We import floor toys for a chain of discount shops that reopens its prices every year. Its next range needs a pull-cord toy fly that runs across the floor with a spinning light.

1. 200,000 a year. Price aim: 1.20 euro ex works, packed, with room to give 3% in each of the next two years.
2. A child of three or over draws the cord 180 mm with no more than 4 N. The toy then runs at least 2 m on a smooth hard floor and rolls to a stop instead of stopping dead. The cord returns by itself with at least 0.5 N.
3. The light is seen from above and from both sides. It runs on 3 V from cells that any shop sells, goes out when the toy stands still, and lasts 500 pulls on one set.
4. Cells come out only with a tool. The screw that closes their compartment stays with its cover, and the poles are marked.
5. The toy fits a box tray of 140 x 140 x 65 mm and weighs no more than 70 g.
6. Everything except the wheels clears the floor by at least 2 mm.
7. It survives a 70 N tug on the cord or its handle, a child leaning on its head or back with 70 N, and a 12 N upward knock on a foot.
8. It must read as a fly: big eyes, mouth parts, six legs, two wings. We will order several colour versions from one set of tools, without painting the main colours.
9. It must pass EN 71-1 and EN 62115.
10. The maker is a general toy factory with toolroom, presses, moulding, printing and hand assembly, and the usual outside suppliers of turned, cast, rubber, wire, textile, plated and electronic parts.

## Design

**What the pull must pay for**

1. *Energy.* At 4 N over 180 mm the child can give 0.72 J at most. The toy weighs about 0.57 N, so rolling 2 m takes under 0.1 J. Friction in cheap bearings and the spinning light take the rest.

2. *Spring, not flywheel.* A 20 g flywheel 30 mm across needs about 5,550 rpm to hold 0.38 J. That is over a quarter of the mass limit, and the cord would still need a spring to rewind it. One spiral spring does both jobs. An electric drive would add a motor and larger cells, which the price doesn't allow.

3. *Spring size.* Hard strip of 0.15 x 4 mm, about 500 mm long, gives 2.9 N mm per turn. The cord runs at 7 mm radius, so 180 mm is 4.1 turns. With three turns of preload the torque is about 8.7 N mm at home and 20.6 N mm fully drawn, which is 1.2 to 2.9 N at the cord. Two turns would leave the returning cord only about 0.2 N on the floor, against the 0.5 N needed. The stored energy is about 14.7 N mm x 25.7 rad = 0.38 J. Fully drawn, the strip sees 6 x 20.6 / (4 x 0.15²) = 1,370 MPa, so it is hardened to at least 1,900 MPa; whether it takes a set over many pulls has to be tested. It is coiled to 11 turns, stands at 14 at home and winds to 18.1; it would lie solid on its arbor at about 20.

**From 180 mm of cord to 2 m of floor**

4. *Two gear steps.* With 24 mm wheels, one step of 36:10 gives 4.1 x 3.6 x 75 mm = 1.1 m, which is too short. A second step of 24:10 makes 8.64 in all and gives 2.67 m. All gears are module 0.5.

5. *A gear that lets go.* A fixed train would turn the wheels backward during the pull and stop the toy dead at the end. The middle gear's pin therefore slides 2 mm in curved slots about the drum. Drawing the cord lifts the gear out of the axle's pinion: centres open to 10.5 mm while the tips reach 9.45 mm. The spring's drive pulls it back in. A ratchet would need more pieces.

6. *Thrust.* The axle gets 1.0 to 2.4 N mm before losses, or 0.08 to 0.20 N at the tread. I estimate the need at 0.04 N, or 7% of the weight. The margin at the end of the run is thin. The peak would make hard wheels slip, so the driven wheels get TPE tyres.

7. *Shafts.* A 70 N tug bends the drum's pin with about 70 x 19 / 4 = 333 N mm, or 420 MPa in 2 mm steel. Soft wire would stay bent, so this pin is a bought hardened needle roller, which costs little; the middle gear runs on a second one. The axle is headed wire. With 35 N on each wheel, 4.9 mm outside its bearing, it sees 220 MPa. It runs in moulded holes, without bushes.

**A light that turns without wires**

8. *Cells inside the light.* Cells in the body would need sliding contacts. Two LR41 cells sit in the rotor instead, 7.5 mm each side of its axis, with a red LED and a small board. A spring contact closes when the rotor spins or shakes, and a hold circuit beside the spindle bridges its gaps: 1 µF at the gate of a MOSFET drains through 1 MΩ, from 3 V to a threshold near 1 V in about 1.1 s. A resistor sets the LED's current at (3 V - 2 V) / 82 Ω = 12 mA. At 12 mA the 30 mAh cells give a nominal 2.5 hours.

9. *Drive.* The axle's pinion also turns a 16-tooth crown gear on an upright acetal spindle, so the light spins while the toy coasts too. The spindle's 8 mm collar lies between gear case and deck, which take push and pull.

10. *Getting at the cells.* The clear abdomen is a dome with two lugs under the deck, locked by the two rear body screws. Undo them, slide the dome back 2.4 mm and lift it off, bending the wings aside. One captive screw then frees the lens. The cells stay in marked wells.

**A fly in separate colours**

11. *One colour per piece.* Orange ABS shell, green PP base, yellow PP legs, tinted PP wings and a clear ABS dome change colour by changing pellets. The shell is 1.2 mm thick, and one slide in its mould forms the lower face.

12. *Legs and wings.* Three legs and a side bar are one moulding, clamped in the seam: two pieces instead of six. Thighs and shins are cored from below to avoid thick plastic. PP bends under a knock. Wings are 0.8 mm thick and press into keyed sockets.

**Loads through the body**

13. *Tug.* Base forks hold the drum's bearings and are tied to the rear screw towers. At the knob, a 2.6 mm knot bears round a 1 mm eye: 70 N / 4.52 mm² = 15.5 MPa, about half of PP's yield.

14. *Leaning.* The wheels push the gear case up against the deck, and a rib on its front carries load into the bulkhead. The front wheel turns on moulded stubs in two cradles, shut by a keeper that hangs from the shell and takes the wheel's load up to the roof.

15. *Slack cord.* The cord lies between two 18 mm cheeks inside a guard with 0.25 to 0.4 mm of gap. The 0.8 mm cord can't pass through that gap. The guard has openings for the middle gear's sleeve, the spring's hook and the cord itself; slack loops there have to be tested.

**Making**

- Injection moulding suits nearly every plastic piece at 200,000 a year. It asks for draft, even walls and gates where their stubs touch nothing.
- Acetal drum and pinion run against PA6 gears, so no mesh pairs a plastic with itself.
- Light disc and lens are clear PS. It is brittle, so nothing is pressed or tapped into them.
- Spring: strip coiled and hooked. Axle: headed, knurled, nickel plated. Cell link: stamped stainless strip. Card: die cut.
- Bought: two needle rollers, three ST2.2 x 8 screws, one captive screw, two cells, LED, spring contact, the hold circuit's parts and braided cord.

**Assembly**

1. Press the pinion onto the axle. Knot the cord into the drum, press on the spring cover and wind the cord.
2. Fill the left case half: spindle, crown gear, spring, drum, axle, middle gear, pins. Close the case; add wheels and tyres.
3. Lay the front wheel and then the motor into the base. Add the eyelet, preload the spring by three turns and tie on the knob.
4. Add legs and shell; drive the front screw.
5. Stick down the card. Fit the light, cells and lens.
6. Slide the dome on, drive the rear screws and press in the wings.

**Check against the brief**

| Need | Verdict |
|---|---|
| Price | Not costed. Pieces, labour and packing have to be added up before release, against 1.20 euro now and 1.20 x 0.97² = 1.13 euro in two years. Served by the spring drive, plain moulded bearings, bought rollers, joined legs and unpainted colours |
| 180 mm, at most 4 N | Stroke met; 2.9 N plus friction, to be tested |
| 2 m run, then coasting | 2.67 m by gearing; to be tested, as end thrust is thin |
| Cord return 0.5 N | To be tested. Three turns of preload give 3 x 2.9 N mm / 7 mm = 1.24 N with the wheels free; rolling takes 0.04 N x 12 mm x 8.64 / 7 mm = 0.59 N of it. The 0.65 N left must also pay for friction in the gears and at the eyelet, so the need may still be missed near the end of the run. Half a turn more would add 0.2 N, to the child's pull as well |
| Light seen from above and sides | Met from above, between the wings. From the sides the light has to shine through the translucent wings; to be tested |
| 3 V, common cells | Met: two LR41 |
| Out at rest, 500 pulls | To be tested; 12 mA is a heavy drain for LR41. The nominal 2.5 hours allow 18 s a pull; if the cells give less than the runs need, the 82 Ω resistor must be larger |
| Tool, captive screw, marks | Met at the lens. The two dome screws are not captive; the test house and the buyer must accept the lens as the cover, which is still open. If either refuses, these screws must become captive too |
| Tray | Met: 123 x 123 x 58 mm with knob, feet and wings, in 140 x 140 x 65 mm |
| 70 g | Design mass 58 g, from adding up the pieces. To be weighed |
| 2 mm clearance | Not yet shown: 2.5 mm at the front toes, 2.3 mm with the play of the wheels' bearings. The legs' moulding tolerance and warp have to fit into the 0.3 mm left, or the toes must be raised |
| 70 N tug | To be tested, cord and knots included |
| 70 N lean | To be tested; the motor may rise an estimated 0.7 mm, against 1.8 mm between light and dome, less the dome's own give |
| 12 N on a foot | To be tested; the cored hind thigh is the weak place. I estimate 12 N x 38 mm / 15 mm³ = 30 MPa there, about PP's yield, so its groove must be made narrower or shallower first |
| Fly shape, colours | Met: big eyes, mouth parts, six legs and two wings, with each main colour moulded as its own piece |
| EN 71-1, EN 62115 | To be tested, including the pull that frees a wing |

design.py (build123d, millimetres) builds the pieces and their assembly, and ends with product, the parts list, where each made piece names the folder of its shop programs. Its other words: bodies: what moves as one, the first standing still; joins: how the copies of a body hold; joints: a tree, each at 0 in the pose drawn; couples: gears, screws, belts and cables; rolls: how it runs on the floor; springs: their two ends; cables: drawn only; order: each copy with the way it comes from, and how far; show: about six seconds of the product at work; slack: loose by nature, but captive; along: threaded on before the wire is fixed; yearly: how many are made in a year; spec: the ratings, loads, sizes and flows of such a product. Part 1 of 2:

FILE: design.py
"""Pull-cord toy fly: a spring motor drives two wheels and spins a light under the clear abdomen."""
import functools
import math

from build123d import *


# ---------------------------------------------------------------- body: nose toward -x, floor at z = 0
SEAM = 12  # where shell and base meet
WALL = 1.2
DRAFT = 1.5
HEAD_BLEND, WAIST_BLEND = 3, 1  # between eyes, face and collar; in the creases on both sides of the thorax
# a lobe stands on the seam: x, y, half length, half width, height, fullness, turn about z, lean of its top toward the tail
FACE = (21, 0, 26, 22, 29.3, 2.2, 0, 4.5)
EYE = (21.3, -10.2, 22.3, 17.8, 30.5, 2.35, -20, 0)
COLLAR = (33.5, 0, 19, 29.7, 31.2, 2.2, 0, 0)
THORAX = (55, 0, 15.5, 31, 29.5, 2, 0, 0)
ABDOMEN = (78, 0, 30.5, 35, 34.5, 3, 0, 0)
LOBES = (ABDOMEN, THORAX, COLLAR, EYE, (EYE[0], -EYE[1], *EYE[2:6], -EYE[6], EYE[7]), FACE)
TAIL = ABDOMEN[0] + ABDOMEN[2]
DECK = 29.7  # floor of the room under the dome
DECK_WINDOW = (30, 19)  # one over each wheel, covered by the card
DECK_BOSS_D, DECK_BOSS_H, DECK_HOLE_D = 10.6, 1, 6.3  # the deck closes over the spindle's collar
EYE_LINE, EYE_LINE_FROM, EYE_LINE_SIZE = ((4, 32.7), (18, 24.5)), 5, (0.12, 0.3)  # the seam across each eye: x and z of its ends; y; height and width
BAND_X, BAND_LEAN = 59, 5  # foot of the bulkhead that the dome stands against, and its lean toward the head
# the left mouth part, level by level: z, x, y, half length, half width
TUSK = ((12.4, 0.1, -10.2, 1.7, 0.9), (14.8, 0.4, -9.2, 3.5, 1.9), (17.5, 0.7, -7.8, 4.4, 2.5), (20.5, 1.1, -6.3, 4.9, 2.9),
        (23.5, 1.8, -4.9, 5.1, 3), (26, 2.5, -3.8, 4.5, 2.6), (28.2, 3.3, -3, 3.1, 1.9), (30, 4.3, -2.6, 1.1, 0.8))
TUSK_RIBS, TUSK_RIB = (21.8, 23, 24.2), (0.25, 0.6)  # levels; height and width
# left half of the base's rim, from nose to tail
RIM = ((-5, 0), (-4.5, -4), (-3.2, -8), (-0.9, -12), (1.6, -16), (4.6, -19.9), (8, -23), (12, -25.5), (16, -27.2), (20, -28.2), (25, -28.8),
       (30, -29.4), (34, -29.7), (38, -28.9), (41.5, -27.1), (45, -25.6), (49, -28.4), (55, -31), (61, -31.8), (66, -32.7), (70, -33.8),
       (78, -35), (86, -33.8), (94, -29.8), (100, -24.2), (105, -16.3), (107.7, -8), (TAIL, 0))
BELLY = 4  # the base's underside
BELLY_R = ((-5, 6.5), (34, 6.5), (45, 8), (61, 3), (78, 3), (TAIL, 6.5))  # x, and how far the base's edge rounds in there
FLOOR = BELLY + WALL
LIP_OUT, LIP_IN, LIP_H = 1.4, 2.35, 1  # the lips that locate the shell, measured in from the rim
LIPS, LIP_L = ((-3, 0), (13, -25), (13, 25), (86, -32), (86, 32)), 7
# x, y and the top of each screw's tower: the first goes into the shell, the other two through the deck into the dome
SCREWS = ((35.5, 0, 33.5), (95.5, -18.5, DECK - WALL), (95.5, 18.5, DECK - WALL))
SCREW_D, SCREW_L, PILOT_D, BOSS_D, HEAD_ROOM_D, SEAT_T = 2.2, 8, 1.7, 4.6, 4.8, 1.2  # ISO 7049 ST2.2
PLAY = 0.2  # of running fits in mouldings
TIGHT = 0.08  # of press fits in mouldings

# ---------------------------------------------------------------- dome and card
DOME_WALL = 0.9
DOME_RIB = (1.1, 1.4)  # inside the front arch: width and depth
# the dome slides forward until its two rigid lugs grip the deck; the rear screws then lock it, so that only a tool frees it
LUG_X, LUG_Y, LUG_DEPTH, LUG_GRIP, DOME_SLIDE = (71, 79), (28.9, 30.3), 4, 2, 2.4
DOME_PILOT_L = 7
CARD_OVAL, CARD_T = (25.5, 29.8), 0.5

# ---------------------------------------------------------------- legs
HIP_Z = 16
BAR_X, BAR_TOP, BAR_PROUD, BAR_T = (25.4, 69.5), 19.6, 0.3, 1.5
FLANGE_Y, FLANGE_T = -21, 1  # the flange that the shell clamps
LEG_PEGS, LEG_PEG_D = ((33, -24), (56, -26)), 2.2
# hip, knee, ankle and toe of each left leg
LEGS = (((29.2, -29.6, HIP_Z), (22.9, -41.4, 25), (18.3, -48, 7.3), (12.7, -57.2, 4)),
        ((47.5, -27.5, HIP_Z), (44.1, -42, 28), (41.2, -46.4, 7.3), (35.8, -55.9, 4.5)),
        ((65.5, -35, HIP_Z), (79.6, -44.4, 24.5), (87.2, -51.6, 7), (96.7, -59.8, 4.5)))
THIGH_R, KNEE_R, SHIN_R, ANKLE_R, TOE_R = 3.3, 3.05, 3.2, 2.3, 1.5
CROOK_R = 0.6  # inside the knee
BALL_END = ((0, 1), (0.45, 0.89), (0.75, 0.66), (0.93, 0.36))  # a round end: how far out, how thick
GROOVE_W, GROOVE_ROOF = (3, 3, 3, 1.8), 1.8  # thigh and shin are cored from below; widths from hip to ankle
GROOVE_FROM = (0.25, 0.12, 0.12)  # share of each thigh that stays solid

# ---------------------------------------------------------------- wings: drawn about the crown of their bow, z out of the upper face
WING_AT, WING_TURN = (51.4, -13.8, 57.3), (46.3, 1.5, 60.7)
WING_BOW, WING_T = 93, 0.8
WING_EDGE = ((4.5, -45.5), (10, -46.5), (16, -45), (21, -42), (22, -35.5), (20, -28.5), (15.5, -22), (7.5, -16.5), (-1.5, -11.5), (-10, -7.5),
             (-20, -4.5), (-27, -1.5), (-32.5, 2), (-37, 4.5), (-40, 5), (-42.8, 3.4), (-44, -0.5), (-43, -4), (-39.5, -7.5), (-35, -10),
             (-32, -14.5), (-29.5, -22), (-27, -31), (-23.5, -39.5), (-17.5, -44.5), (-10.5, -47.5), (-3.5, -48.5), (2, -48))
SPAR, SPAR_W = ((-35.5, 2.2), (-27.5, -2.6), (-20, -5.8), (-10.5, -8.6), (-2, -12.5), (7, -17.4), (14.5, -22.6)), 1.3
VEIN_W, VEIN_H = 0.7, 0.24  # low enough to strip from the mould
VEINS = (((-31.5, -5), (-23.5, -10.5), (-16, -15.5), (-9.5, -20), (-4, -22), (2.5, -21.5), (9, -18.8)),
         ((6.5, -20), (10.5, -24), (12.5, -30), (14.5, -37.5), (16.5, -44)),
         ((12.6, -30.3), (16.5, -33), (21, -34.5)),
         ((14.6, -37.9), (4.8, -36)),
         ((1.8, -21.6), (4.2, -27), (4.6, -32.5), (5, -38.5), (6, -45)),
         ((-6.2, -21.5), (-0.5, -26.5), (4.6, -32.5)),
         ((-30, -8), (-20.5, -14.5), (-12, -21), (-5.5, -27.5), (0.5, -35), (3.5, -44.5)),
         ((-29.5, -10), (-22.5, -17.5), (-17, -24), (-12, -27.5), (-1.5, -32.2)),
         ((-7.3, -29.7), (-4, -37), (-3, -42), (-2.5, -47.7)),
         ((3.2, -43.7), (-3.2, -41.3), (-12.1, -38.3)),
         ((-13, -27), (-12, -37.5), (-13, -41.5)),
         ((-17, -24), (-16.4, -29), (-17.8, -33), (-21, -31.8), (-24.5, -27), (-27.5, -18), (-30.8, -12)),
         ((-17.8, -33), (-14.8, -37.8), (-13, -41.5)),
         ((-13, -41.5), (-18.5, -39.8), (-21, -36.5), (-21.3, -31.5)),
         ((-13.3, -41), (-10.8, -46.4)),
         ((-33, -1.4), (-27, -4.5), (-19, -7.7), (-10.5, -10.2), (-2.5, -14), (7.6, -19.7)),
         ((-29.2, -19), (-26.4, -28), (-23.7, -35.5)))
ROOT_PAD = ((-36.8, 2.8), (-39.8, 4), (-42.2, 2.6), (-43.1, -0.5), (-42.2, -3.6), (-40.2, -5.2), (-38.3, -3), (-36.8, -0.3))  # as high as the veins
WING_PEG_AT = (30.6, -30.6)  # in the hip of the foreleg
WING_RING, WING_TIGHT = 0.05, 0.09  # a ring at the peg's tip springs out under the tight socket
WING_PEG_D, WING_PEG_L, WING_PEG_FLAT, WING_BOSS_D, SOCKET_D = 3, 5, 1, 3.4, 4.8

# ---------------------------------------------------------------- spring motor and wheels: shafts as (x, z), widths in y, all
MODULE, PRESSURE, SHIFT, BACKLASH = 0.5, 20, 0.25, 0.06
DRUM_TEETH, PINION_TEETH, WHEEL_TEETH, CROWN_TEETH = 36, 10, 24, 16
SHAFT_D, SHAFT_CHAMFER = 2, 0.2
WHEEL_D, WHEEL_W, TRACK, RIM_D, TYRE_W, TYRE_STRETCH = 24, 5, 34, 21, 4, 0.25
RIDGE_H, RIDGE_W = 0.4, 1.6  # round the rim, in a groove of the tyre
CASE_WALL, CASE_Y, PAD_Y, PAD_D, CASE_FRONT = 1, 10.3, 12.1, 4.4, 70.4
CASE_R, INNER_Y = (DECK - WALL - FLOOR) / 2, CASE_Y - CASE_WALL
AXLE = (77, WHEEL_D / 2)
DRUM = (93.4, FLOOR + CASE_R)
FIRST_CENTRES = MODULE * (DRUM_TEETH + PINION_TEETH) / 2
SECOND_CENTRES = MODULE * (WHEEL_TEETH + PINION_TEETH) / 2 + 0.1  # tooth force and the toy's weight close it by the play of the bores
SPAN = math.dist(AXLE, DRUM)
IDLER_ANGLE = 180 + math.degrees(math.atan2(DRUM[1] - AXLE[1], DRUM[0] - AXLE[0])
                                 - math.acos((SPAN ** 2 + FIRST_CENTRES ** 2 - SECOND_CENTRES ** 2) / (2 * SPAN * FIRST_CENTRES)))
IDLER = (DRUM[0] + FIRST_CENTRES * math.cos(math.radians(IDLER_ANGLE)), DRUM[1] + FIRST_CENTRES * math.sin(math.radians(IDLER_ANGLE)))
CLUTCH_SWING = 10  # degrees about the drum: 2 mm along the slots lifts the compound gear out of mesh
PIN_L, PIN_ROOM = 21.8, 22.2  # DIN 5402-3 needle rollers, up to 0.33 shorter and never longer, and the length between their pockets' floors
LEAD_IN, PIN_BOSS_D, PIN_BOSS_H = 0.3, 5.4, 1  # at the case's holes; the drum's pin finds the right half by a funnel in a boss
AXLE_L, AXLE_SEAT_D, AXLE_COLLAR = 37, 2.4, (3.2, 0.6)  # the pinion clears the wheel's knurl on the way to its seat, and stops on the collar
CASE_PEGS, CASE_PEG_D, CASE_PEG_L = ((72.8, 7.7), (72.8, 25.7), (84.3, 7.7), (102.3, 25.7)), 1.8, 3
POCKET_R, COVER_Y, COVER_T, COVER_HUB, COVER_TIGHT = 9, -4.6, 1, (6.8, 1.6), 0.16
# the cord lies between the drum's cheek and the spring cover, and a guard runs round both, too close for a slack loop to pass
CHEEK_R, CHEEK_T, GUARD_R, GUARD_Y, GUARD_GAP = 9, 0.8, (9.25, 10.25), 3.4, 5.4
BARREL_D, ARBOR_D, HUB_D, SLEEVE_D, SLIT_W, KNOT_SLIT_L = 13.2, 5, 4.2, 3.7, 1, 4
GEAR_Y, GEAR_W, MESH_GAP = 4.2, 2, 0.4
CHEEK_Y = GEAR_Y - 0.5
PINION_W = 6  # one pinion meshes with both the compound gear and the crown gear
PINION_Y = INNER_Y - PLAY - PINION_W
CROWN_RADII, CROWN_TIP, CROWN_ROOT = (3.85, 4.7), 2.3, 3.35  # tip and root above the axle, which the toy's weight lifts by 0.1 in its bores
CROWN_FLANKS = ((0.18, 0.45), (0.08, 0.68))  # half thickness at tip and root, at the inner and the outer radius
# the spindle's collar lies on the case and under the deck, which take push and pull; the shelf only guides its shank
CASE_TOP, COLLAR_D, COLLAR_T, SHANK_D = DECK - WALL, 8, 0.8, (3, 3.6)
COLLAR_FLAT = 3.6  # the gate's stub stands on this flat, inside the collar's circle
SPINDLE_Z, CROWN_SEAT_Z, FOOT_D, FOOT_FLAT, CROWN_HUB_D = 13.6, 17.1, 2.4, 0.8, 4.3  # the crown gear is pressed up to a shoulder
SHELF_Z, SHELF_T, SHELF_W = 17.6, 1.2, 5.2
PROW_X, PROW_T, PROW_TIP_H, PROW_FOOT_Z = BAND_X - WALL - 0.5, 1.4, 2, SHELF_Z - 3  # a rib on the case's front takes the wheels' load up into the bulkhead
STRIP_T, STRIP_W, SPRING_TURNS, SPRING_R, SPRING_PITCH = 0.15, 4, 14, 2.8, 0.42
HOOK_R, HOOK_L = 0.7, 0.8  # the inner end, in the arbor's slit
LOOP_R, LOOP_L = 1.05, 2  # the outer end, bent back round the pocket's wall
STRIP_EDGE_R = 0.07  # spring strip is sold with rounded edges
SPRING_PRELOAD = 1080  # degrees: the strip is coiled to three turns fewer than it has at home
SLIT_ANGLE = 205  # where the spring's outer hook lies, from +x toward +z
CORD_D, STROKE = 0.8, 180
WIND = round(math.degrees(STROKE / ((BARREL_D + CORD_D) / 2)))
EYELET_D, EYELET_BORE, EYELET_FLANGE, EYELET_X = 3.8, 2, 5.2, (106.1, 107.1, 111)
EYELET_FLAT = 2.2  # on the flange: room for the gate's stub in the base's groove
KNOB_D, KNOB_L, KNOB_SEAT = 9, 7, 2  # at home the knob sits on the eyelet's end
KNOB_EYE_D, KNOB_WEB = 1, 2
NOSE_WHEEL_D, NOSE_WHEEL_W, STUB_D, STUB_Y = 14, 4, 2.5, 5.2
NOSE_WHEEL = (22, NOSE_WHEEL_D / 2)
# the front wheel is laid into two cradles from inside the base, and a keeper that hangs from the shell shuts them
CRADLE_Y, CRADLE_TOP, CRADLE_L, KEEPER_W, KEEPER_T = (2.4, 3.6), 10.5, (15, 6), (2.3, 4.2), 1.1

# ---------------------------------------------------------------- light
# to change the cells, undo the two rear screws, slide the dome back and off, and undo the captive screw in the lens; the cells stay in their wells
LIGHT_D, LIGHT_Z, LIGHT_H, LIGHT_WALL = 28, 34.4, 8.5, 0.9
FACETS, FACET_FROM, FACET_SLOPE = 6, 7.5, 27  # round the lens's flat top
HUB_Z, LIGHT_HUB_D, KEY_D, KEY_FLATS, STEM_D = 31.2, 7.8, 5.8, 4.6, 4.4  # the light slips onto two flats of the spindle
LENS_KEY_W = 1.8  # two ribs clock the lens in the disc, so that the link lies on the cells
BOARD_Z, BOARD_T, BOARD_BAR, BOARD_ARM, BOARD_HOLE_D = 35.4, 0.8, (21, 5.6), (10, 22), 5
STAKES, STAKE_D, STAKE_HEAD = ((3, 4.8), (-3, -5.8)), 1.4, (2.4, 0.5)  # set unevenly, so that the board fits one way only
CELL_D, CELL_H, CELL_X = 7.9, 3.6, 7.5  # IEC 60086 LR41
WELL_D, WELL_X, WELL_H = 8.25, (5.4, 10.3), 4.2
POLE_AT, POLE_MARK = (7.7, 7), (2.4, 0.6, 0.3)  # beside each well, the sign of the pole that looks up: length, width, height
LINK_T, LINK_W, LINK_FLAT, LINK_LEG, LINK_SLOPE, LINK_BEND_R = 0.13, 5, 3, 6, 6, 1
LINK_PRELOAD = 8  # degrees: 0.8 mm at each tip, so that it still presses on the lowest cell that the standard allows
LED_Y, LED_PITCH, SWITCH_D, SWITCH_L, SWITCH_Y = -8.5, 2.54, 3.3, 7, 8.4  # the LED draws a ring 17 across
HOLD_AT, HOLD_SIZE = (-1.7, 4.95), (5.4, 2.6, 1.4)  # the hold circuit's middle on the board; length, width, height
# the screw is driven through the link's tight hole once and then turns freely by its waist, so screw and link stay on the lens
WAIST_D, WAIST_L, CAPTIVE_HOLE_D, HEAD_SINK = 1.5, 3, 1.8, 0.9
CELL_Z = BOARD_Z + BOARD_T
LINK_Z = CELL_Z + CELL_H + LINK_LEG * math.sin(math.radians(LINK_SLOPE))


# ================================================================ shared shapes
def post(x, y, z0, z1, d, draft=0.6):
    """An upright round from z0, where it is d across, widening with draft toward z1."""
    end = d / 2 + abs(z1 - z0) * math.tan(math.radians(draft))
    plane = Plane((x, y, z0), x_dir=(1, 0, 0), z_dir=(0, 0, z1 - z0))
    return Solid.make_cone(d / 2, end, abs(z1 - z0), plane) if draft else Solid.make_cylinder(d / 2, abs(z1 - z0), plane)


def block(x0, x1, y0, y1, z0, z1):
    return Solid.make_box(abs(x1 - x0), abs(y1 - y0), abs(z1 - z0), Plane((min(x0, x1), min(y0, y1), min(z0, z1))))


def turned(*outline):
    """A solid of revolution about z from (radius, z) corners."""
    return Solid.revolve(Face(Wire.make_polygon([(r, 0, z) for r, z in outline])), 360, Axis.Z)


def funnel(d, z, way, depth=LEAD_IN):
    """The lead-in at the mouth z of a hole d across; way is the sign of z in which the hole runs."""
    return turned((0, z), (d / 2 + depth, z), (d / 2, z + way * depth), (0, z + way * depth))


def rib(foot, z0, top, z1):
    """A drafted wall from the rectangle foot at z0 to the rectangle top at z1; both are x0, x1, y0, y1."""
    return Solid.make_loft([Wire.make_polygon([(x0, y0, level), (x1, y0, level), (x1, y1, level), (x0, y1, level)])
                            for (x0, x1, y0, y1), level in ((foot, z0), (top, z1))], ruled=True)


def oval(a, b, count=16):
    """A smooth closed oval about the origin; it starts just off its -x end."""
    turns = [3 + 2 * math.pi * k / count for k in range(count)]
    return Wire([Edge.make_spline([(a * math.cos(t), b * math.sin(t)) for t in turns], periodic=True, parameters=list(range(count + 1)))])


@functools.cache
def lobe(size, inset=0.0):
    """One swelling of the body, lofted through level ovals that shrink with draft from the seam to the crown."""
    x, y, a, b, h, n, turn, lean = size
    a, b, h = a - inset, b - inset, h - inset
    slope = math.tan(math.radians(DRAFT)) * h / min(a, b)
    levels = []
    for t in map(math.radians, range(0, 90, 8)):
        reach = (math.cos(t) ** n + math.sin(t) ** n) ** (-1 / n)
        up = reach * math.sin(t)
        full = reach * math.cos(t) * (1 - slope * up)
        levels.append(Pos(x + lean * up, y, SEAM + h * up) * Rot(0, 0, turn) * oval(a * full, b * full))
    return Solid.make_loft(levels)


@functools.cache
def bay(grow=0.0):
    """The corner above the deck and behind the band, where the dome takes over from the shell."""
    x, z = BAND_X - grow, DECK - grow
    with BuildPart() as p:
        with BuildSketch(Plane.XZ):
            Polygon((x, z), (130, z), (130, z + 40), (x - 40 * math.tan(math.radians(BAND_LEAN)), z + 40), align=None)
        extrude(amount=50, both=True)
    return p.part


def creases(body):
    """The edges in which two lobes meet."""
    sides = [face for face in body.faces() if face.geom_type != GeomType.PLANE]
    return [edge for edge in body.edges() if sum(edge in face.edges() for face in sides) == 2]


@functools.cache
def skin(inset=0.0):
    """Head, eyes, collar, thorax and abdomen as one solid; with an inset, the room inside them."""
    with BuildPart() as p:
        for size in LOBES:
            add(lobe(size, inset))
        if not inset:
            behind_head = COLLAR[0] + COLLAR[2] / 2
            fillet([edge for edge in creases(p.part) if (edge @ 0.5).X > behind_head], WAIST_BLEND)
            fillet([edge for edge in creases(p.part) if (edge @ 0.5).X < COLLAR[0]], HEAD_BLEND)
        add(bay(inset), mode=Mode.SUBTRACT)
    return p.part


def belly_r(x):
    (x0, r0), (x1, r1) = next(pair for pair in zip(BELLY_R, BELLY_R[1:]) if x <= pair[1][0])
    return r0 + (r1 - r0) * (1 - math.cos(math.pi * (x - x0) / (x1 - x0))) / 2


def rim(inset, z, share=0.0):
    """The base's outline at level z, moved in by inset and by a share of the rounded edge."""
    line = [Vector(x, y) for x, y in (*RIM[::-1], *((x, -y) for x, y in RIM[1:-1]))]
    inward = [(b - a).normalized().cross(Vector(0, 0, 1)) for a, b in zip(line[-1:] + line, line[1:] + line[:1])]
    steps = [0]
    for a, b in zip(line, line[1:] + line[:1]):
        steps.append(steps[-1] + (b - a).length)
    return Wire([Edge.make_spline([p + n * (inset + share * belly_r(p.X)) + Vector(0, 0, z) for p, n in zip(line, inward)], periodic=True, parameters=steps)])


def drafted_rim(inset0, z0, inset1, z1):
    return Solid.make_loft([rim(inset0, z0), rim(inset1, z1)], ruled=True)


@functools.cache
def tray(wall=0.0):
    """The base as a solid with a rounded edge; with a wall, the room inside it."""
    high, turns = SEAM - BELLY - wall, [math.radians(t) for t in range(0, 81, 16)]
    slope = math.tan(math.radians(DRAFT))
    return Solid.make_loft([rim(wall * math.cos(t) + slope * high * math.sin(t), SEAM - high * math.sin(t) / math.sin(turns[-1]), 1 - math.cos(t))
                            for t in turns])


def gusset(foot, top, z):
    """A rib that narrows from its foot on the belly to its top at z."""
    return rib(foot, BELLY, top, z)


@functools.cache
def tusk():
    """The left mouth part, a curved horn on the face with three fine ribs."""
    with BuildPart() as p:
        add(Solid.make_loft([Pos(x, y, z) * Rot(0, 0, 180) * oval(a, b) for z, x, y, a, b in TUSK]))
        for z in TUSK_RIBS:
            low, high = next(pair for pair in zip(TUSK, TUSK[1:]) if pair[0][0] <= z < pair[1][0])
            _, x, y, a, b = (u + (v - u) * (z - low[0]) / (high[0] - low[0]) for u, v in zip(low, high))
            with BuildSketch(Plane.XY.offset(z)), Locations((x, y)):
                Ellipse(a + TUSK_RIB[0] + 0.1, b + TUSK_RIB[0])
            extrude(amount=TUSK_RIB[1] / 2, both=True)
    return p.part


def eye_line():
    """The fine seam across the left eye."""
    (high, wide), ((x0, z0), (x1, z1)) = EYE_LINE_SIZE, EYE_LINE
    with BuildPart() as p:
        with BuildSketch(Plane.XZ.offset(EYE_LINE_FROM)):
            Polygon((x0, z0), (x1, z1), (x1, z1 + wide), (x0, z0 + wide), align=None)
        extrude(amount=30)
        add(lobe(EYE, -high), mode=Mode.INTERSECT)
    return p.part


def keeper():
    """Two prongs, joined by a web above the front wheel, whose tips bear on its stubs; the root reaches into the roof."""
    x, y, tip, root, draft = NOSE_WHEEL[0], sum(CRADLE_Y) / 2, NOSE_WHEEL[1] + STUB_D / 2 + PLAY, 44, 0.34
    t, (narrow, wide) = KEEPER_T / 2, (w / 2 for w in KEEPER_W)
    with BuildPart() as p:
        add(rib((x - narrow, x + narrow, y - t, y + t), tip, (x - wide, x + wide, y - t - draft, y + t + draft), root))
        mirror(about=Plane.XZ)
        add(rib((x - t, x + t, -y, y), NOSE_WHEEL_D + 1, (x - t - 0.28, x + t + 0.28, -y, y), root))
    return p.part


def bar_notch():
    """The notches in both sides of the shell that take the leg bars."""
    with BuildPart() as p:
        with BuildSketch(Plane.XZ), Locations((sum(BAR_X) / 2, BAR_TOP)):
            Trapezoid(BAR_X[1] - BAR_X[0] + 0.5, BAR_TOP - SEAM + 1, 89, align=(Align.CENTER, Align.MAX))
        extrude(amount=60, both=True)
    return p.part


# ================================================================ outer pieces
def make_upper_shell():
    (x, y, z), *dome_screws = SCREWS
    over_collar = CASE_TOP + COLLAR_T + PLAY
    with BuildPart() as room:
        add(skin(WALL))
        add([post(x, y, z, 46, BOSS_D), keeper()], mode=Mode.SUBTRACT)
    with BuildPart() as p:
        add(skin())
        add([tusk(), tusk().mirror(Plane.XZ)])
        add([eye_line(), eye_line().mirror(Plane.XZ)])
        add(room.part, mode=Mode.SUBTRACT)
        add(keeper() & block(0, TAIL, -10, 10, 0, SEAM))
        add(post(x, y, z + SCREW_L, z, PILOT_D - 0.08, 0.55), mode=Mode.SUBTRACT)
        add(post(AXLE[0], 0, DECK, DECK + DECK_BOSS_H, DECK_BOSS_D, 0))
        add([post(AXLE[0], 0, CASE_TOP, over_collar, COLLAR_D + 0.6, 0), post(AXLE[0], 0, over_collar, DECK + DECK_BOSS_H, DECK_HOLE_D, 0),
             Pos(AXLE[0], 0) * funnel(DECK_HOLE_D, over_collar, 1)], mode=Mode.SUBTRACT)
        with BuildSketch(Plane.XY.offset(DECK)):
            with Locations((AXLE[0], 0)), GridLocations(1, TRACK, 1, 2):
                SlotOverall(*DECK_WINDOW)
            with Locations((LUG_X[0] + LUG_GRIP - PLAY / 2, 0)), GridLocations(1, sum(LUG_Y), 1, 2):
                Rectangle(LUG_X[1] - LUG_X[0] - LUG_GRIP + DOME_SLIDE + 2 * PLAY, LUG_Y[1] - LUG_Y[0] + 2 * PLAY, align=(Align.MIN, Align.CENTER))
            with Locations([screw[:2] for screw in dome_screws]):
                Circle((SCREW_D + 0.3) / 2)
        extrude(amount=-WALL, mode=Mode.SUBTRACT)
        add(bar_notch() - block(0, TAIL, -15, 15, 0, DECK), mode=Mode.SUBTRACT)
        with Locations((TAIL, 0, SEAM)):
            Cylinder((EYELET_D + 0.1) / 2, 4, rotation=(0, 90, 0), mode=Mode.SUBTRACT)
    return p.part


def cradle():
    """The left cheek of the front wheel's fork, with a notch that opens upward."""
    (x, z), r, (inner, outer), (foot, top) = NOSE_WHEEL, (STUB_D + PLAY) / 2, CRADLE_Y, (length / 2 for length in CRADLE_L)
    with BuildPart() as p:
        add(gusset((x - foot, x + foot, -outer - 0.1, -inner), (x - top, x + top, -outer, -inner - 0.08), CRADLE_TOP))
        with BuildSketch(Plane.XZ), Locations((x, z)):
            Circle(r)
            mouth = CRADLE_TOP - z
            Polygon((r, 0), (r + 0.05, mouth - 1), (r + 0.6, mouth), (-r - 0.6, mouth), (-r - 0.05, mouth - 1), (-r, 0), align=None)
        extrude(amount=STUB_Y, mode=Mode.SUBTRACT)
    return p.part


def make_base():
    with BuildPart() as room:
        add(tray(WALL))
        add(block(EYELET_X[0] - 1.1, TAIL, -4, 4, BELLY, SEAM), mode=Mode.SUBTRACT)  # seat of the eyelet
    with BuildPart() as p:
        add(tray())
        add(room.part, mode=Mode.SUBTRACT)
        with BuildPart() as fittings:
            add([drafted_rim(0.4, BELLY, 0.4, SEAM - 0.5), drafted_rim(LIP_OUT, SEAM - 0.5, LIP_OUT + 0.1, SEAM + LIP_H)])
            add(drafted_rim(LIP_IN + 0.15, BELLY, LIP_IN, SEAM + LIP_H), mode=Mode.SUBTRACT)
            add([post(x, y, SEAM + LIP_H, BELLY, LIP_L, 1) for x, y in LIPS], mode=Mode.INTERSECT)
            add([post(x, y, z, BELLY, HEAD_ROOM_D + 2, 0.6) for x, y, z in SCREWS])
            with BuildPart(mode=Mode.PRIVATE) as ribs:
                for x, y in LEG_PEGS:
                    add([post(x, y, BAR_TOP - FLANGE_T, BELLY, 3), post(x, y, BAR_TOP - FLANGE_T, BAR_TOP + 0.4, LEG_PEG_D, 0)])
                    add(gusset((x - 0.6, x + 0.6, y - 7, y + 3.5), (x - 0.43, x + 0.43, y - 1.3, y + 1.3), BAR_TOP - FLANGE_T - 0.3))
                x, y = DRUM[0], -CASE_Y - 0.1
                add(gusset((x - 4.4, x + 19, y - 1.4, y), (x - 3.4, x + 4.6, y - 1.25, y - 0.15), DRUM[1] + 1))
                with BuildSketch(across(y + 0.5)), Locations((x, DRUM[1] + 2)):
                    SlotCenterToCenter(4, PAD_D + PLAY, rotation=90)
                extrude(amount=2.5, mode=Mode.SUBTRACT)
                tower_x, tower_y, _ = SCREWS[1]
                add(gusset((tower_x + 0.9, tower_x + 2.3, tower_y, y - 0.5), (tower_x + 1.05, tower_x + 2.15, tower_y + 0.2, y - 0.7), DRUM[1] + 1))  # ties it to the screw's tower
                add(cradle())
                add(gusset((CASE_FRONT, CASE_FRONT + 4, y - 1.3, y), (CASE_FRONT + 0.2, CASE_FRONT + 3.8, y - 1.15, y - 0.15), FLOOR + 3.8))
                mirror(about=Plane.XZ)
            add(ribs.part)
            add(tray(WALL / 2) + block(-10, TAIL, -40, 40, SEAM - 0.5, 40), mode=Mode.INTERSECT)
        for x, y, z in SCREWS:
            add(post(x, y, z - SEAT_T, 0, HEAD_ROOM_D, 0.6), mode=Mode.SUBTRACT)
            add(post(x, y, z - SEAT_T, z, SCREW_D + 0.3, 0), mode=Mode.SUBTRACT)
        with BuildSketch(Plane.XY.offset(BELLY - 1)):  # slots for the three wheels
            with Locations((AXLE[0], 0)), GridLocations(1, TRACK, 1, 2):
                RectangleRounded(WHEEL_D - 2, WHEEL_W + 1.6, 1)
            with Locations((NOSE_WHEEL[0], 0)):
                RectangleRounded(NOSE_WHEEL_D + 1.2, 2 * CRADLE_Y[0], 0.6)
        extrude(amount=6, mode=Mode.SUBTRACT)
        with Locations((TAIL, 0, SEAM)):
            Cylinder((EYELET_D + 0.1) / 2, 8, rotation=(0, 90, 0), mode=Mode.SUBTRACT)
        with Locations((sum(EYELET_X[:2]) / 2, 0, SEAM)):
            Cylinder((EYELET_FLANGE + 0.2) / 2, EYELET_X[1] - EYELET_X[0] + 0.1, rotation=(0, 90, 0), mode=Mode.SUBTRACT)
    return p.part


def make_dome():
    (x0, x1), (y0, y1), under_deck = LUG_X, LUG_Y, DECK - WALL - PLAY / 2
    with BuildPart() as lug:
        add(rib((x0, x1, y0, y1), DECK, (x0 + 0.05, x1 - 0.05, y0 + 0.05, y1 - 0.05), DECK - LUG_DEPTH))
        with BuildSketch(across(y1)):
            Polygon((x0, DECK), (x0, under_deck - LEAD_IN), (x0 + 0.5, under_deck), (x0 + LUG_GRIP, under_deck), (x0 + LUG_GRIP, DECK), align=None)
        extrude(amount=y1 - y0, mode=Mode.SUBTRACT)
    with BuildPart() as arch:
        add(rib((BAND_X - 5, BAND_X + DOME_RIB[0], -40, 40), DECK + 1, (BAND_X - 5, BAND_X + DOME_RIB[0] + 0.2, -40, 40), DECK + 18))
        add(lobe(ABDOMEN, DOME_WALL + DOME_RIB[1]), mode=Mode.SUBTRACT)
    with BuildPart() as room:
        add(lobe(ABDOMEN, DOME_WALL))
        add(arch.part, mode=Mode.SUBTRACT)
        with BuildSketch(Plane.XY.offset(DECK - 1)), Locations(((x0 + x1) / 2, 0)), GridLocations(1, 2 * (y0 - 0.1) + 8, 1, 2):
            Rectangle(x1 - x0 + 0.1, 8)  # the root of each lug
        extrude(amount=14, taper=-0.7, mode=Mode.SUBTRACT)
        add([post(x, y, DECK - 1, 46, BOSS_D) for x, y, _ in SCREWS[1:]], mode=Mode.SUBTRACT)
    with BuildPart() as p:
        add(lobe(ABDOMEN))
        add(bay(), mode=Mode.INTERSECT)
        add(room.part, mode=Mode.SUBTRACT)
        add([lug.part, lug.part.mirror(Plane.XZ)])
        add([post(x, y, DECK + DOME_PILOT_L, DECK, PILOT_D - 0.08, 0.55) for x, y, _ in SCREWS[1:]], mode=Mode.SUBTRACT)
        add([Pos(x, y) * funnel(PILOT_D, DECK, 1, 0.4) for x, y, _ in SCREWS[1:]], mode=Mode.SUBTRACT)
    return p.part


def card_outline():
    with BuildSketch() as s:
        Ellipse(*CARD_OVAL)
        split(bisect_by=Plane.YZ.offset(BAND_X + 1 - ABDOMEN[0]))
        with Locations(((sum(LUG_X) + DOME_SLIDE) / 2 - ABDOMEN[0], 0)), GridLocations(1, 2 * (LUG_Y[0] + 2.4), 1, 2):
            RectangleRounded(LUG_X[1] - LUG_X[0] + DOME_SLIDE + 2, 6, 1.5, mode=Mode.SUBTRACT)
        with Locations([(x + DOME_SLIDE / 2 - ABDOMEN[0], y) for x, y, _ in SCREWS[1:]]):
            Circle((BOSS_D + DOME_SLIDE) / 2 + 0.4, mode=Mode.SUBTRACT)
        with Locations((AXLE[0] - ABDOMEN[0], 0)):
            Circle(DECK_BOSS_D / 2 + 0.25, mode=Mode.SUBTRACT)
    return s.sketch


def make_card():
    with BuildPart() as p:
        extrude(card_outline(), amount=CARD_T)
    return p.part


def leg_plane(leg):
    """The upright plane that holds shin and foot: x outward from the knee, y up."""
    knee, toe = Vector(*leg[1][:2]), Vector(*leg[3][:2])
    out = (toe - knee).normalized()
    return Plane(knee, x_dir=out, z_dir=out.cross(Vector(0, 0, 1)))


def even(rows, count):
    """Rows at even steps along their first three numbers, on curves that never overshoot the given rows."""
    steps = [math.dist(a[:3], b[:3]) for a, b in zip(rows, rows[1:])]
    rates = [[(v - u) / h for u, v in zip(a, b)] for a, b, h in zip(rows, rows[1:], steps)]
    slopes = [rates[0], *([2 * p * q / (p + q) if p * q > 0 else 0 for p, q in zip(a, b)] for a, b in zip(rates, rates[1:])), rates[-1]]
    out = []
    for i in range(count):
        s, k = i * sum(steps) / (count - 1), 0
        while k < len(steps) - 1 and s > steps[k]:
            s, k = s - steps[k], k + 1
        t, h = s / steps[k], steps[k]
        out.append([(1 + 2 * t) * (1 - t) ** 2 * a + t * (1 - t) ** 2 * h * p + t * t * (3 - 2 * t) * b + t * t * (t - 1) * h * q
                    for a, b, p, q in zip(rows[k], rows[k + 1], slopes[k], slopes[k + 1])])
    return out


def leg_sections(leg):
    """Sections from hip to toe, in the leg's plane: the top point, the offset sideways, the bottom point and the half width."""
    hip, knee, ankle, toe = (leg_plane(leg).to_local_coords(Vector(p)) for p in leg)
    thigh, shin, foot = (math.atan2((b - a).Y, (b - a).X) for a, b in ((hip, knee), (knee, ankle), (ankle, toe)))
    square_to = lambda slope: Vector(-math.sin(slope), math.cos(slope))
    rows = [(hip - (knee - hip).normalized() * d * THIGH_R, thigh, f * THIGH_R, f * THIGH_R) for d, f in BALL_END[::-1]]
    rows.append((hip + (knee - hip) * 0.35, thigh, THIGH_R + 0.1, THIGH_R + 0.1))
    crook = knee - square_to((thigh + shin) / 2) * (KNEE_R + CROOK_R) / math.cos((thigh - shin) / 2)
    for k in range(5):
        slope, high = thigh + (shin - thigh) * k / 4, KNEE_R * (1 + 0.18 * math.sin(k * math.pi / 4) ** 2)
        rows.append((crook + square_to(slope) * (high + CROOK_R), slope, high, THIGH_R))
    rows += [(knee + (ankle - knee) * f, shin, r, r) for f, r in ((0.48, SHIN_R), (0.68, SHIN_R - 0.3), (0.88, ANKLE_R + 0.2))]
    rows.append((ankle, (shin + foot) / 2, ANKLE_R / math.cos((shin - foot) / 2) - 0.1, ANKLE_R))
    rows += [(ankle + (toe - ankle) * f, foot, r, r) for f, r in ((0.2, ANKLE_R - 0.05), (0.55, ANKLE_R - 0.3))]
    rows += [(toe + (toe - ankle).normalized() * d * TOE_R, foot, f * TOE_R, f * TOE_R) for d, f in BALL_END]
    rails = [(c + square_to(slope) * high, c - square_to(slope) * high, wide) for c, slope, high, wide in rows]
    return even([(top.X, top.Y, top.Z, under.X, under.Y, wide) for top, under, wide in rails], 56)


@functools.cache
def leg_body(leg):
    """One leg, lofted from its round hip over knee and ankle to its round toe."""
    rings = []
    for x1, y1, side, x0, y0, wide in leg_sections(leg):
        centre, down, out = Vector(x1 + x0, y1 + y0, 2 * side) / 2, Vector(x0 - x1, y0 - y1) / 2, Vector(0, 0, wide)
        rings.append([leg_plane(leg).from_local_coords(centre + down * math.cos(k * math.pi / 10) + out * math.sin(k * math.pi / 10)) for k in range(21)])
    side = Face.make_surface_from_array_of_points(rings, tol=0.02, min_deg=3, max_deg=3)
    ends = [Face(Wire([edge])) for edge in side.edges() if edge.is_closed]
    return Solid(Shell([side, *ends])).fix()


def leg_groove(leg):
    """The core that hollows thigh and shin from below."""
    hip, knee, ankle, _ = (leg_plane(leg).to_local_coords(Vector(p)) for p in leg)
    lift = lambda a, b, r: Vector(a.Y - b.Y, b.X - a.X).normalized() * (r - GROOVE_ROOF)
    start, end = hip + (knee - hip) * GROOVE_FROM[LEGS.index(leg)], knee + (ankle - knee) * 0.8
    roof = (start + lift(hip, knee, THIGH_R), knee + (hip - knee) * 0.12 + lift(hip, knee, KNEE_R), knee + (ankle - knee) * 0.14 + lift(knee, ankle, KNEE_R),
            end + lift(knee, ankle, ANKLE_R + 0.4))
    wires = []
    for top, width, way in zip(roof, GROOVE_W, (-1, 0, 0, 1)):
        side, draft = top.Z * 0.8, (top.Y - BELLY) * math.tan(math.radians(0.6))
        wires.append(leg_plane(leg) * Wire.make_polygon([
            (top.X + way * draft, BELLY, side - width / 2 - draft), (top.X + way * draft, BELLY, side + width / 2 + draft),
            (top.X, top.Y, side + width / 2), (top.X, top.Y, side - width / 2)]))
    return Solid.make_loft(wires, ruled=True)


def key_flat(d):
    """What the flat takes from the tip of the wing's peg, on the side toward the body; d is the peg's or its socket's diameter."""
    x, y = WING_PEG_AT
    return block(x - d, x + d, y + WING_PEG_FLAT + (d - WING_PEG_D) / 2, y + d, 0, BAR_TOP - WING_PEG_L / 2 + 2 * (d - WING_PEG_D))


def keyed(d, z0, z1):
    return post(*WING_PEG_AT, z0, z1, d, 0) - key_flat(d)


@functools.cache
def make_left_legs():
    under_flange = BAR_TOP - FLANGE_T
    with BuildPart() as p:
        add([drafted_rim(-BAR_PROUD, SEAM, -BAR_PROUD - 0.1, HIP_Z), drafted_rim(-BAR_PROUD - 0.1, HIP_Z, -BAR_PROUD, BAR_TOP)])
        with BuildSketch(Plane.XY.offset(SEAM)):
            Polygon((BAR_X[0], -40), (BAR_X[1], -40), (BAR_X[1], FLANGE_Y - 9), (BAR_X[1] - 9, FLANGE_Y), (BAR_X[0], FLANGE_Y), align=None)
        extrude(amount=BAR_TOP - SEAM, mode=Mode.INTERSECT)
        for leg in LEGS:
            add(leg_body(leg) - leg_groove(leg))
        add(post(*WING_PEG_AT, BAR_TOP, BAR_TOP - WING_PEG_L + 1, SOCKET_D))
        add(drafted_rim(BAR_T - BAR_PROUD, SEAM - 1, BAR_T - BAR_PROUD + 0.15, under_flange), mode=Mode.SUBTRACT)
        add(keyed(WING_PEG_D - WING_TIGHT, SEAM, BAR_TOP + 3), mode=Mode.SUBTRACT)
        add(keyed(WING_PEG_D + 0.7, SEAM - 1, BAR_TOP - WING_PEG_L + 1), mode=Mode.SUBTRACT)
        add(post(*WING_PEG_AT, BAR_TOP, BAR_TOP + 3, WING_BOSS_D + 0.3, 3), mode=Mode.SUBTRACT)
        add([post(x, y, under_flange, BAR_TOP, LEG_PEG_D + 0.1, 0) for x, y in LEG_PEGS], mode=Mode.SUBTRACT)
    return p.part


def make_right_legs():
    with BuildPart() as p:
        add(mirror(make_left_legs(), Plane.XZ, mode=Mode.PRIVATE))
    return p.part


def bow(height):
    """All that lies under the wing's upper face, raised by height."""
    return Solid.make_cylinder(WING_BOW + height, 160, Plane((0, -100, -WING_BOW), x_dir=(0, 0, -1), z_dir=(0, 1, 0)))


def stroke(points, width):
    """A vein in plan: a band along a curve through the points."""
    line = Edge.make_spline(points)
    left, right = ([line @ (k / 12) + (line % (k / 12)).cross(Vector(0, 0, side * width / 2)) for k in range(13)] for side in (1, -1))
    return Face(Wire([Edge.make_spline(right), Edge.make_line(right[-1], left[-1]), Edge.make_spline(left[::-1]), Edge.make_line(left[0], right[0])]))


def blade():
    """The wing's bowed membrane, without its veins. It is too thin to bear a knock, and bends away from it or onto the dome."""
    with BuildPart() as p:
        with BuildSketch(Plane.XY.offset(-20)):
            with BuildLine():
                Spline(*WING_EDGE, WING_EDGE[0])
            make_face()
        extrude(amount=25, dir=(0, 0, 1))
        add(bow(0), mode=Mode.INTERSECT)
        add(bow(-WING_T), mode=Mode.SUBTRACT)
    return p.part


@functools.cache
def make_left_wing():
    raised = Location(WING_AT, WING_TURN)
    with BuildPart() as veins:
        with BuildSketch(Plane.XY.offset(-20)):
            add([stroke(SPAR, SPAR_W), *(stroke(vein, VEIN_W) for vein in VEINS)])
            add(Face(Wire([Edge.make_spline(ROOT_PAD, periodic=True)])))
        extrude(amount=25, dir=(0, 0, 1))
        add(bow(VEIN_H), mode=Mode.INTERSECT)
        add(bow(-WING_T), mode=Mode.SUBTRACT)
    with BuildPart() as p:
        add(post(*WING_PEG_AT, BAR_TOP, BAR_TOP + 14, WING_BOSS_D))
        r, tip = WING_PEG_D / 2, BAR_TOP - WING_PEG_L
        add(Pos(*WING_PEG_AT) * turned((0, tip), (r - 0.3, tip), (r + WING_RING, tip + 0.65), (r, tip + 0.85), (r, BAR_TOP), (0, BAR_TOP)) - key_flat(WING_PEG_D))
        add(raised * bow(-WING_T / 2), mode=Mode.INTERSECT)
        add(raised * (blade() + veins.part))
    return p.part


def make_right_wing():
    with BuildPart() as p:
        add(mirror(make_left_wing(), Plane.XZ, mode=Mode.PRIVATE))
    return p.part


# ================================================================ spring motor and wheels
def teeth(count, shift):
    """The outline of an involute gear, with a tooth on +x."""
    angle, pitch = math.radians(PRESSURE), MODULE * count / 2
    base, root, tip = pitch * math.cos(angle), pitch - MODULE * (1.25 - shift), pitch + MODULE * (0.95 + shift)
    involute = lambda a: math.tan(a) - a
    half = lambda r: ((MODULE * (math.pi / 2 + 2 * shift * math.tan(angle)) - BACKLASH) / (2 * pitch)
                      + involute(angle) - involute(math.acos(min(base / r, 1))))
    low, edges = max(base, root), []
    for k in range(count):
        at = lambda r, side, k=k: Vector(r, 0).rotate(Axis.Z, 360 * k / count + side * math.degrees(half(r)))
        for side in (-1, 1):
            edges.append(Edge.make_three_point_arc(at(low, side), at((low + tip) / 2, side), at(tip, side)))
            if low > root:
                edges.append(Edge.make_line(at(root, side), at(low, side)))
        edges += [Edge.make_line(at(tip, -1), at(tip, 1)), Edge.make_line(at(root, 1), at(root, -1, k + 1))]
    face = Face(Wire(edges))
    return face if face.normal_at().Z > 0 else -face


def make_drum():
    """Gear, cheek, cord barrel and spring arbor in one; z is the toy's y."""
    end, hub_end, mouth, r, a = INNER_Y - PLAY, INNER_Y - PIN_BOSS_H - PLAY, COVER_Y + COVER_T, BARREL_D / 2, ARBOR_D / 2
    face, web = GEAR_Y + GEAR_W, GEAR_Y + GEAR_W - 1.3
    with BuildPart() as p:
        extrude(Pos(0, 0, CHEEK_Y) * teeth(DRUM_TEETH, -SHIFT), amount=face - CHEEK_Y)
        add([post(0, 0, mouth, CHEEK_Y, BARREL_D - 0.06), post(0, 0, CHEEK_Y - CHEEK_T, CHEEK_Y, 2 * CHEEK_R, 0)])
        with BuildSketch(Plane.XY.offset(mouth)):  # the barrel is hollow, and thicker behind the cord's knot
            Circle(r - 0.95)
            split(bisect_by=Plane.XZ.offset(r - 1.4), keep=Keep.BOTTOM)
        extrude(amount=web - mouth, taper=0.6, mode=Mode.SUBTRACT)
        add(turned((0, -end), (a - 0.45, -end), (a - 0.1, 0.6 - end), (a - 0.05, COVER_Y - 0.2), (a, COVER_Y), (a, mouth + COVER_HUB[1]), (a + 0.08, web), (0, web)))
        add(post(0, 0, hub_end, face, HUB_D + 0.4))
        add([*(post(0, 0, 0, z, SHAFT_D + 0.15, 0.55) for z in (-end, hub_end)), funnel(SHAFT_D + 0.25, hub_end, -1)], mode=Mode.SUBTRACT)
        with BuildSketch(Plane.YZ), Locations((HOOK_R + 0.3, 0)):  # slit for the spring's inner hook, with a funnel at its mouth
            half = ((SLIT_W / 2, COVER_Y), (SLIT_W / 2 + 0.04, 0.8 - end), (SLIT_W / 2 + 0.5, -end))
            Polygon(*half[::-1], *((-u, v) for u, v in half), align=None)
        add(Rot(0, 0, -SLIT_ANGLE) * extrude(amount=ARBOR_D, dir=(1, 0, 0), mode=Mode.PRIVATE), mode=Mode.SUBTRACT)
        with BuildSketch(Plane.XZ.offset(r - 2)), Locations((0, mouth + KNOT_SLIT_L / 2)):  # slit for the cord, shut by the spring cover
            Trapezoid(SLIT_W + 0.08, KNOT_SLIT_L, 89.4)
        extrude(amount=3, mode=Mode.SUBTRACT)
    return p.part


def make_compound_gear():
    """Pinion and wheel on a sleeve that reaches across to the rim of the spring's pocket."""
    wheel_y, foot = GEAR_Y + GEAR_W + MESH_GAP, COVER_Y + COVER_T + PLAY
    with BuildPart() as p:
        extrude(Pos(0, 0, GEAR_Y) * teeth(PINION_TEETH, SHIFT), amount=wheel_y - GEAR_Y)
        extrude(Pos(0, 0, wheel_y) * teeth(WHEEL_TEETH, -SHIFT), amount=GEAR_W)
        add([post(0, 0, INNER_Y - PLAY, wheel_y, HUB_D), post(0, 0, foot, GEAR_Y, SLEEVE_D)])
        add([post(0, 0, GEAR_Y, z, SHAFT_D + 0.15, 0.55) for z in (foot, INNER_Y)], mode=Mode.SUBTRACT)
        add(funnel(SHAFT_D + 0.2, INNER_Y - PLAY, -1), mode=Mode.SUBTRACT)
    return p.part


def press_bore(z0, z1, d=SHAFT_D, tight=TIGHT):
    """A tight hole for a shaft d across, with a lead-in at z0."""
    r, way = (d - tight) / 2, math.copysign(0.3, z1 - z0)
    return turned((0, z0), (r + 0.2, z0), (r, z0 + way), (r, z1), (0, z1))


def make_pinion():
    with BuildPart() as p:
        extrude(teeth(PINION_TEETH, SHIFT), amount=PINION_W)
        add(press_bore(0, PINION_W, AXLE_SEAT_D), mode=Mode.SUBTRACT)
    return p.part


def make_crown_gear():
    """A face gear with its teeth downward; z = 0 is the axle's centre line."""
    with BuildPart() as tooth:
        for r, (tip, root) in zip(CROWN_RADII, CROWN_FLANKS):
            with BuildSketch(Plane.YZ.offset(r)):
                Polygon((-tip, CROWN_TIP), (tip, CROWN_TIP), (root, CROWN_ROOT), (-root, CROWN_ROOT), align=None)
        loft(ruled=True)
    foot, top = SPINDLE_Z - AXLE[1], CROWN_SEAT_Z - AXLE[1]
    with BuildPart() as p:
        add(post(0, 0, CROWN_ROOT, CROWN_ROOT + 1, 2 * CROWN_RADII[1] + 0.2, 0))
        add([post(0, 0, foot, CROWN_ROOT, CROWN_HUB_D), post(0, 0, top, CROWN_ROOT, CROWN_HUB_D)])
        with PolarLocations(0, CROWN_TEETH, CROWN_PHASE):
            add(tooth.part)
        add(press_bore(top, foot, FOOT_D) - block(FOOT_FLAT, FOOT_D, -FOOT_D, FOOT_D, foot, top - 0.5), mode=Mode.SUBTRACT)
    return p.part


def axle_profile():
    """Radius and z from the left end to the right: collar and pinion seat stand up from the shaft."""
    r, c, seat, (collar_d, collar_t) = SHAFT_D / 2, SHAFT_CHAMFER, AXLE_L / 2 + PINION_Y, AXLE_COLLAR
    return [(0, 0), (r - c, 0), (r, c), (r, seat - collar_t), (collar_d / 2, seat - collar_t), (collar_d / 2, seat), (AXLE_SEAT_D / 2, seat),
            (AXLE_SEAT_D / 2, seat + PINION_W - 0.5), (r, seat + PINION_W), (r, AXLE_L - c), (r - c, AXLE_L), (0, AXLE_L)]


def make_axle():
    with BuildPart() as p:
        add(turned(*axle_profile()))
    return p.part

def make_spindle():
    """From below: a foot with a flat for the crown gear, shank, collar, two flats for the light, and the boss of its screw; z is the toy's."""
    foot, key, stem, collar_top, key_top = FOOT_D / 2, KEY_D / 2, STEM_D / 2, CASE_TOP + COLLAR_T, BOARD_Z - PLAY
    with BuildPart() as p:
        add(turned((0, SPINDLE_Z), (foot - 0.2, SPINDLE_Z), (foot, SPINDLE_Z + 0.3), (foot, CROWN_SEAT_Z), (SHANK_D[0] / 2, CROWN_SEAT_Z),
                   (SHANK_D[1] / 2, CASE_TOP), (COLLAR_D / 2, CASE_TOP), (COLLAR_D / 2, collar_top), (key + 0.05, collar_top), (key, key_top - 0.5),
                   (stem + 0.06, key_top), (stem, LINK_Z - 0.3), (stem - 0.2, LINK_Z), (0, LINK_Z)))
        add(block(FOOT_FLAT, FOOT_D, -FOOT_D, FOOT_D, SPINDLE_Z, CROWN_SEAT_Z - 0.4), mode=Mode.SUBTRACT)
        add(block(COLLAR_FLAT, COLLAR_D, -COLLAR_D, COLLAR_D, CASE_TOP, collar_top), mode=Mode.SUBTRACT)
        for side in (-1, 1):
            add(rib((-KEY_D, KEY_D, side * (KEY_FLATS / 2 + 0.04), side * KEY_D), HUB_Z, (-KEY_D, KEY_D, side * KEY_FLATS / 2, side * KEY_D), key_top), mode=Mode.SUBTRACT)
        add([post(0, 0, collar_top, LINK_Z, PILOT_D - 0.16, 0.55), funnel(PILOT_D, LINK_Z, -1)], mode=Mode.SUBTRACT)
    return p.part


def make_gear_pin():
    with BuildPart() as p:
        Cylinder(SHAFT_D / 2, PIN_L, align=(Align.CENTER, Align.CENTER, Align.MIN))
        chamfer(p.edges().filter_by(GeomType.CIRCLE), SHAFT_CHAMFER)
    return p.part


def spring_coils():
    """Centre-line radius of each half turn, from the arbor outward."""
    return [SPRING_R + k * SPRING_PITCH / 2 for k in range(2 * SPRING_TURNS)]


def make_drive_spring():
    """A spiral of half turns, as it sits at home, with a hook at each end; both hooks lie toward +x."""
    radii, shift = spring_coils(), SPRING_PITCH / 4
    first, last = radii[0] - shift, radii[-1] + shift
    with BuildPart() as p:
        with BuildLine() as path:
            Line((first - HOOK_R - HOOK_L, HOOK_R), (first - HOOK_R, HOOK_R))
            JernArc((first - HOOK_R, HOOK_R), (1, 0), HOOK_R, -90)
            for k, r in enumerate(radii):
                CenterArc((-shift * (-1) ** k, 0), r, 180 * (k % 2), -180)
            loop = JernArc((last, 0), (0, -1), LOOP_R, 180)
            Line(loop @ 1, loop @ 1 + Vector(0, LOOP_L))
        with BuildSketch(Plane.YZ.offset(first - HOOK_R - HOOK_L)), Locations((HOOK_R, 0)):
            RectangleRounded(STRIP_T, STRIP_W, STRIP_EDGE_R)
        sweep(path=path.wire())
    return p.part


def make_spring_cover():
    """The spool's second cheek. It is pressed onto the arbor up to the barrel, and shuts in the spring on one side and the cord's knot on the other."""
    with BuildPart() as p:
        Cylinder(CHEEK_R, COVER_T, align=(Align.CENTER, Align.CENTER, Align.MIN))
        chamfer(p.edges().sort_by(Axis.Z)[0], 0.2)
        add(post(0, 0, COVER_T + COVER_HUB[1], COVER_T, COVER_HUB[0]))
        add(press_bore(COVER_T + COVER_HUB[1], 0, ARBOR_D, COVER_TIGHT), mode=Mode.SUBTRACT)
    return p.part


def across(y):
    """A sketch plane square to the axle at y, with the toy's x and z as its own x and y."""
    return Plane.XZ.offset(-y)


def case_outline(inset=0.0):
    r = CASE_R - inset
    with BuildSketch() as s:
        with Locations(DRUM):
            Circle(r)
            Rectangle(DRUM[0] - CASE_FRONT - inset, 2 * r, align=(Align.MAX, Align.CENTER))
        fillet(s.vertices().group_by(Axis.X)[0], 2.4 - inset)
    return s.sketch


def clutch_slot(width):
    """The arc about the drum along which the compound gear's pin slides; its lower end stops the pin at the depth of mesh."""
    first = math.degrees(PLAY / 2 / FIRST_CENTRES)
    with BuildSketch() as s:
        SlotArc(Edge.make_three_point_arc(*(Vector(*DRUM) + Vector(FIRST_CENTRES, 0).rotate(Axis.Z, IDLER_ANGLE - swing)
                                            for swing in (first, CLUTCH_SWING / 2, CLUTCH_SWING))), width)
    return s.sketch


def crossbar(x, z, y0, y1, d, draft=0.6):
    """A round that lies along y, d across at y0."""
    return Pos(x, 0, z) * Rot(-90, 0, 0) * post(0, 0, y0, y1, d, draft)


def lead_in(at, y, way, d, depth=LEAD_IN):
    """The lead-in of a hole that lies along y."""
    return Pos(at[0], 0, at[1]) * Rot(-90, 0, 0) * funnel(d, y, way, depth)


def cord_window(length, y1=2.8):
    """The cord's way out through the back of the case."""
    return block(DRUM[0] + 8, DRUM[0] + 8 + length, -2.8, y1, SEAM + 1, DRUM[1] + 2)


def case_half(side, room):
    """What both halves share: the tub, its pads and the holes for all shafts. side is the sign of y."""
    out, bore = (0, side, 0), SHAFT_D + PLAY
    with BuildPart() as p:
        extrude(across(0) * case_outline(), amount=CASE_Y, dir=out, taper=0.6)
        add(room, mode=Mode.SUBTRACT)
        add([crossbar(x, z, 0, side * (CASE_Y - 0.2), 3.7) for x, z in CASE_PEGS[:3]])
        add(crossbar(*CASE_PEGS[3], side * 5, 0, 3.8))
        add([crossbar(*at, side * PAD_Y, side * CASE_Y, PAD_D) for at in (AXLE, DRUM)])
        extrude(across(side * CASE_Y) * clutch_slot(PAD_D), amount=PAD_Y - CASE_Y, dir=out)
        add(crossbar(*AXLE, side * 8, side * PAD_Y, bore, 0), mode=Mode.SUBTRACT)
        add(crossbar(*DRUM, side * PIN_ROOM / 2, side * 8, SHAFT_D + 0.1), mode=Mode.SUBTRACT)
        extrude(across(side * INNER_Y) * clutch_slot(bore + 0.04), amount=PIN_ROOM / 2 - INNER_Y, dir=out, taper=0.6, mode=Mode.SUBTRACT)
        add(Solid.make_loft([across(side * (INNER_Y + deep)) * clutch_slot(bore + 2 * (LEAD_IN - deep)).wire() for deep in (0, LEAD_IN)], ruled=True), mode=Mode.SUBTRACT)
        add(lead_in(AXLE, side * INNER_Y, side, bore), mode=Mode.SUBTRACT)
        add(post(AXLE[0], 0, CASE_TOP - CASE_WALL - 0.1, DECK, SHANK_D[1] + PLAY, 0), mode=Mode.SUBTRACT)
        add(cord_window(6), mode=Mode.SUBTRACT)
    return p.part


def ring_relief(inset=0.0):
    """Behind the left half's mouth its outside follows the spring's pocket, which keeps the wall even."""
    x, z = CASE_PEGS[3]
    with BuildPart() as p:
        with BuildSketch(across(-CASE_WALL + inset)), Locations((DRUM[0] - 5.5 - inset, DRUM[1])):
            Rectangle(30, 30, align=(Align.MIN, Align.CENTER))
        extrude(amount=CASE_Y + 2, taper=-0.6)
        add(crossbar(*DRUM, -PAD_Y - 2, 0, 2 * (GUARD_R[1] - inset), 1), mode=Mode.SUBTRACT)
        add(crossbar(x - 0.4, z - 0.4, -5, 0, 4.2 - 2 * inset), mode=Mode.SUBTRACT)
    return p.part
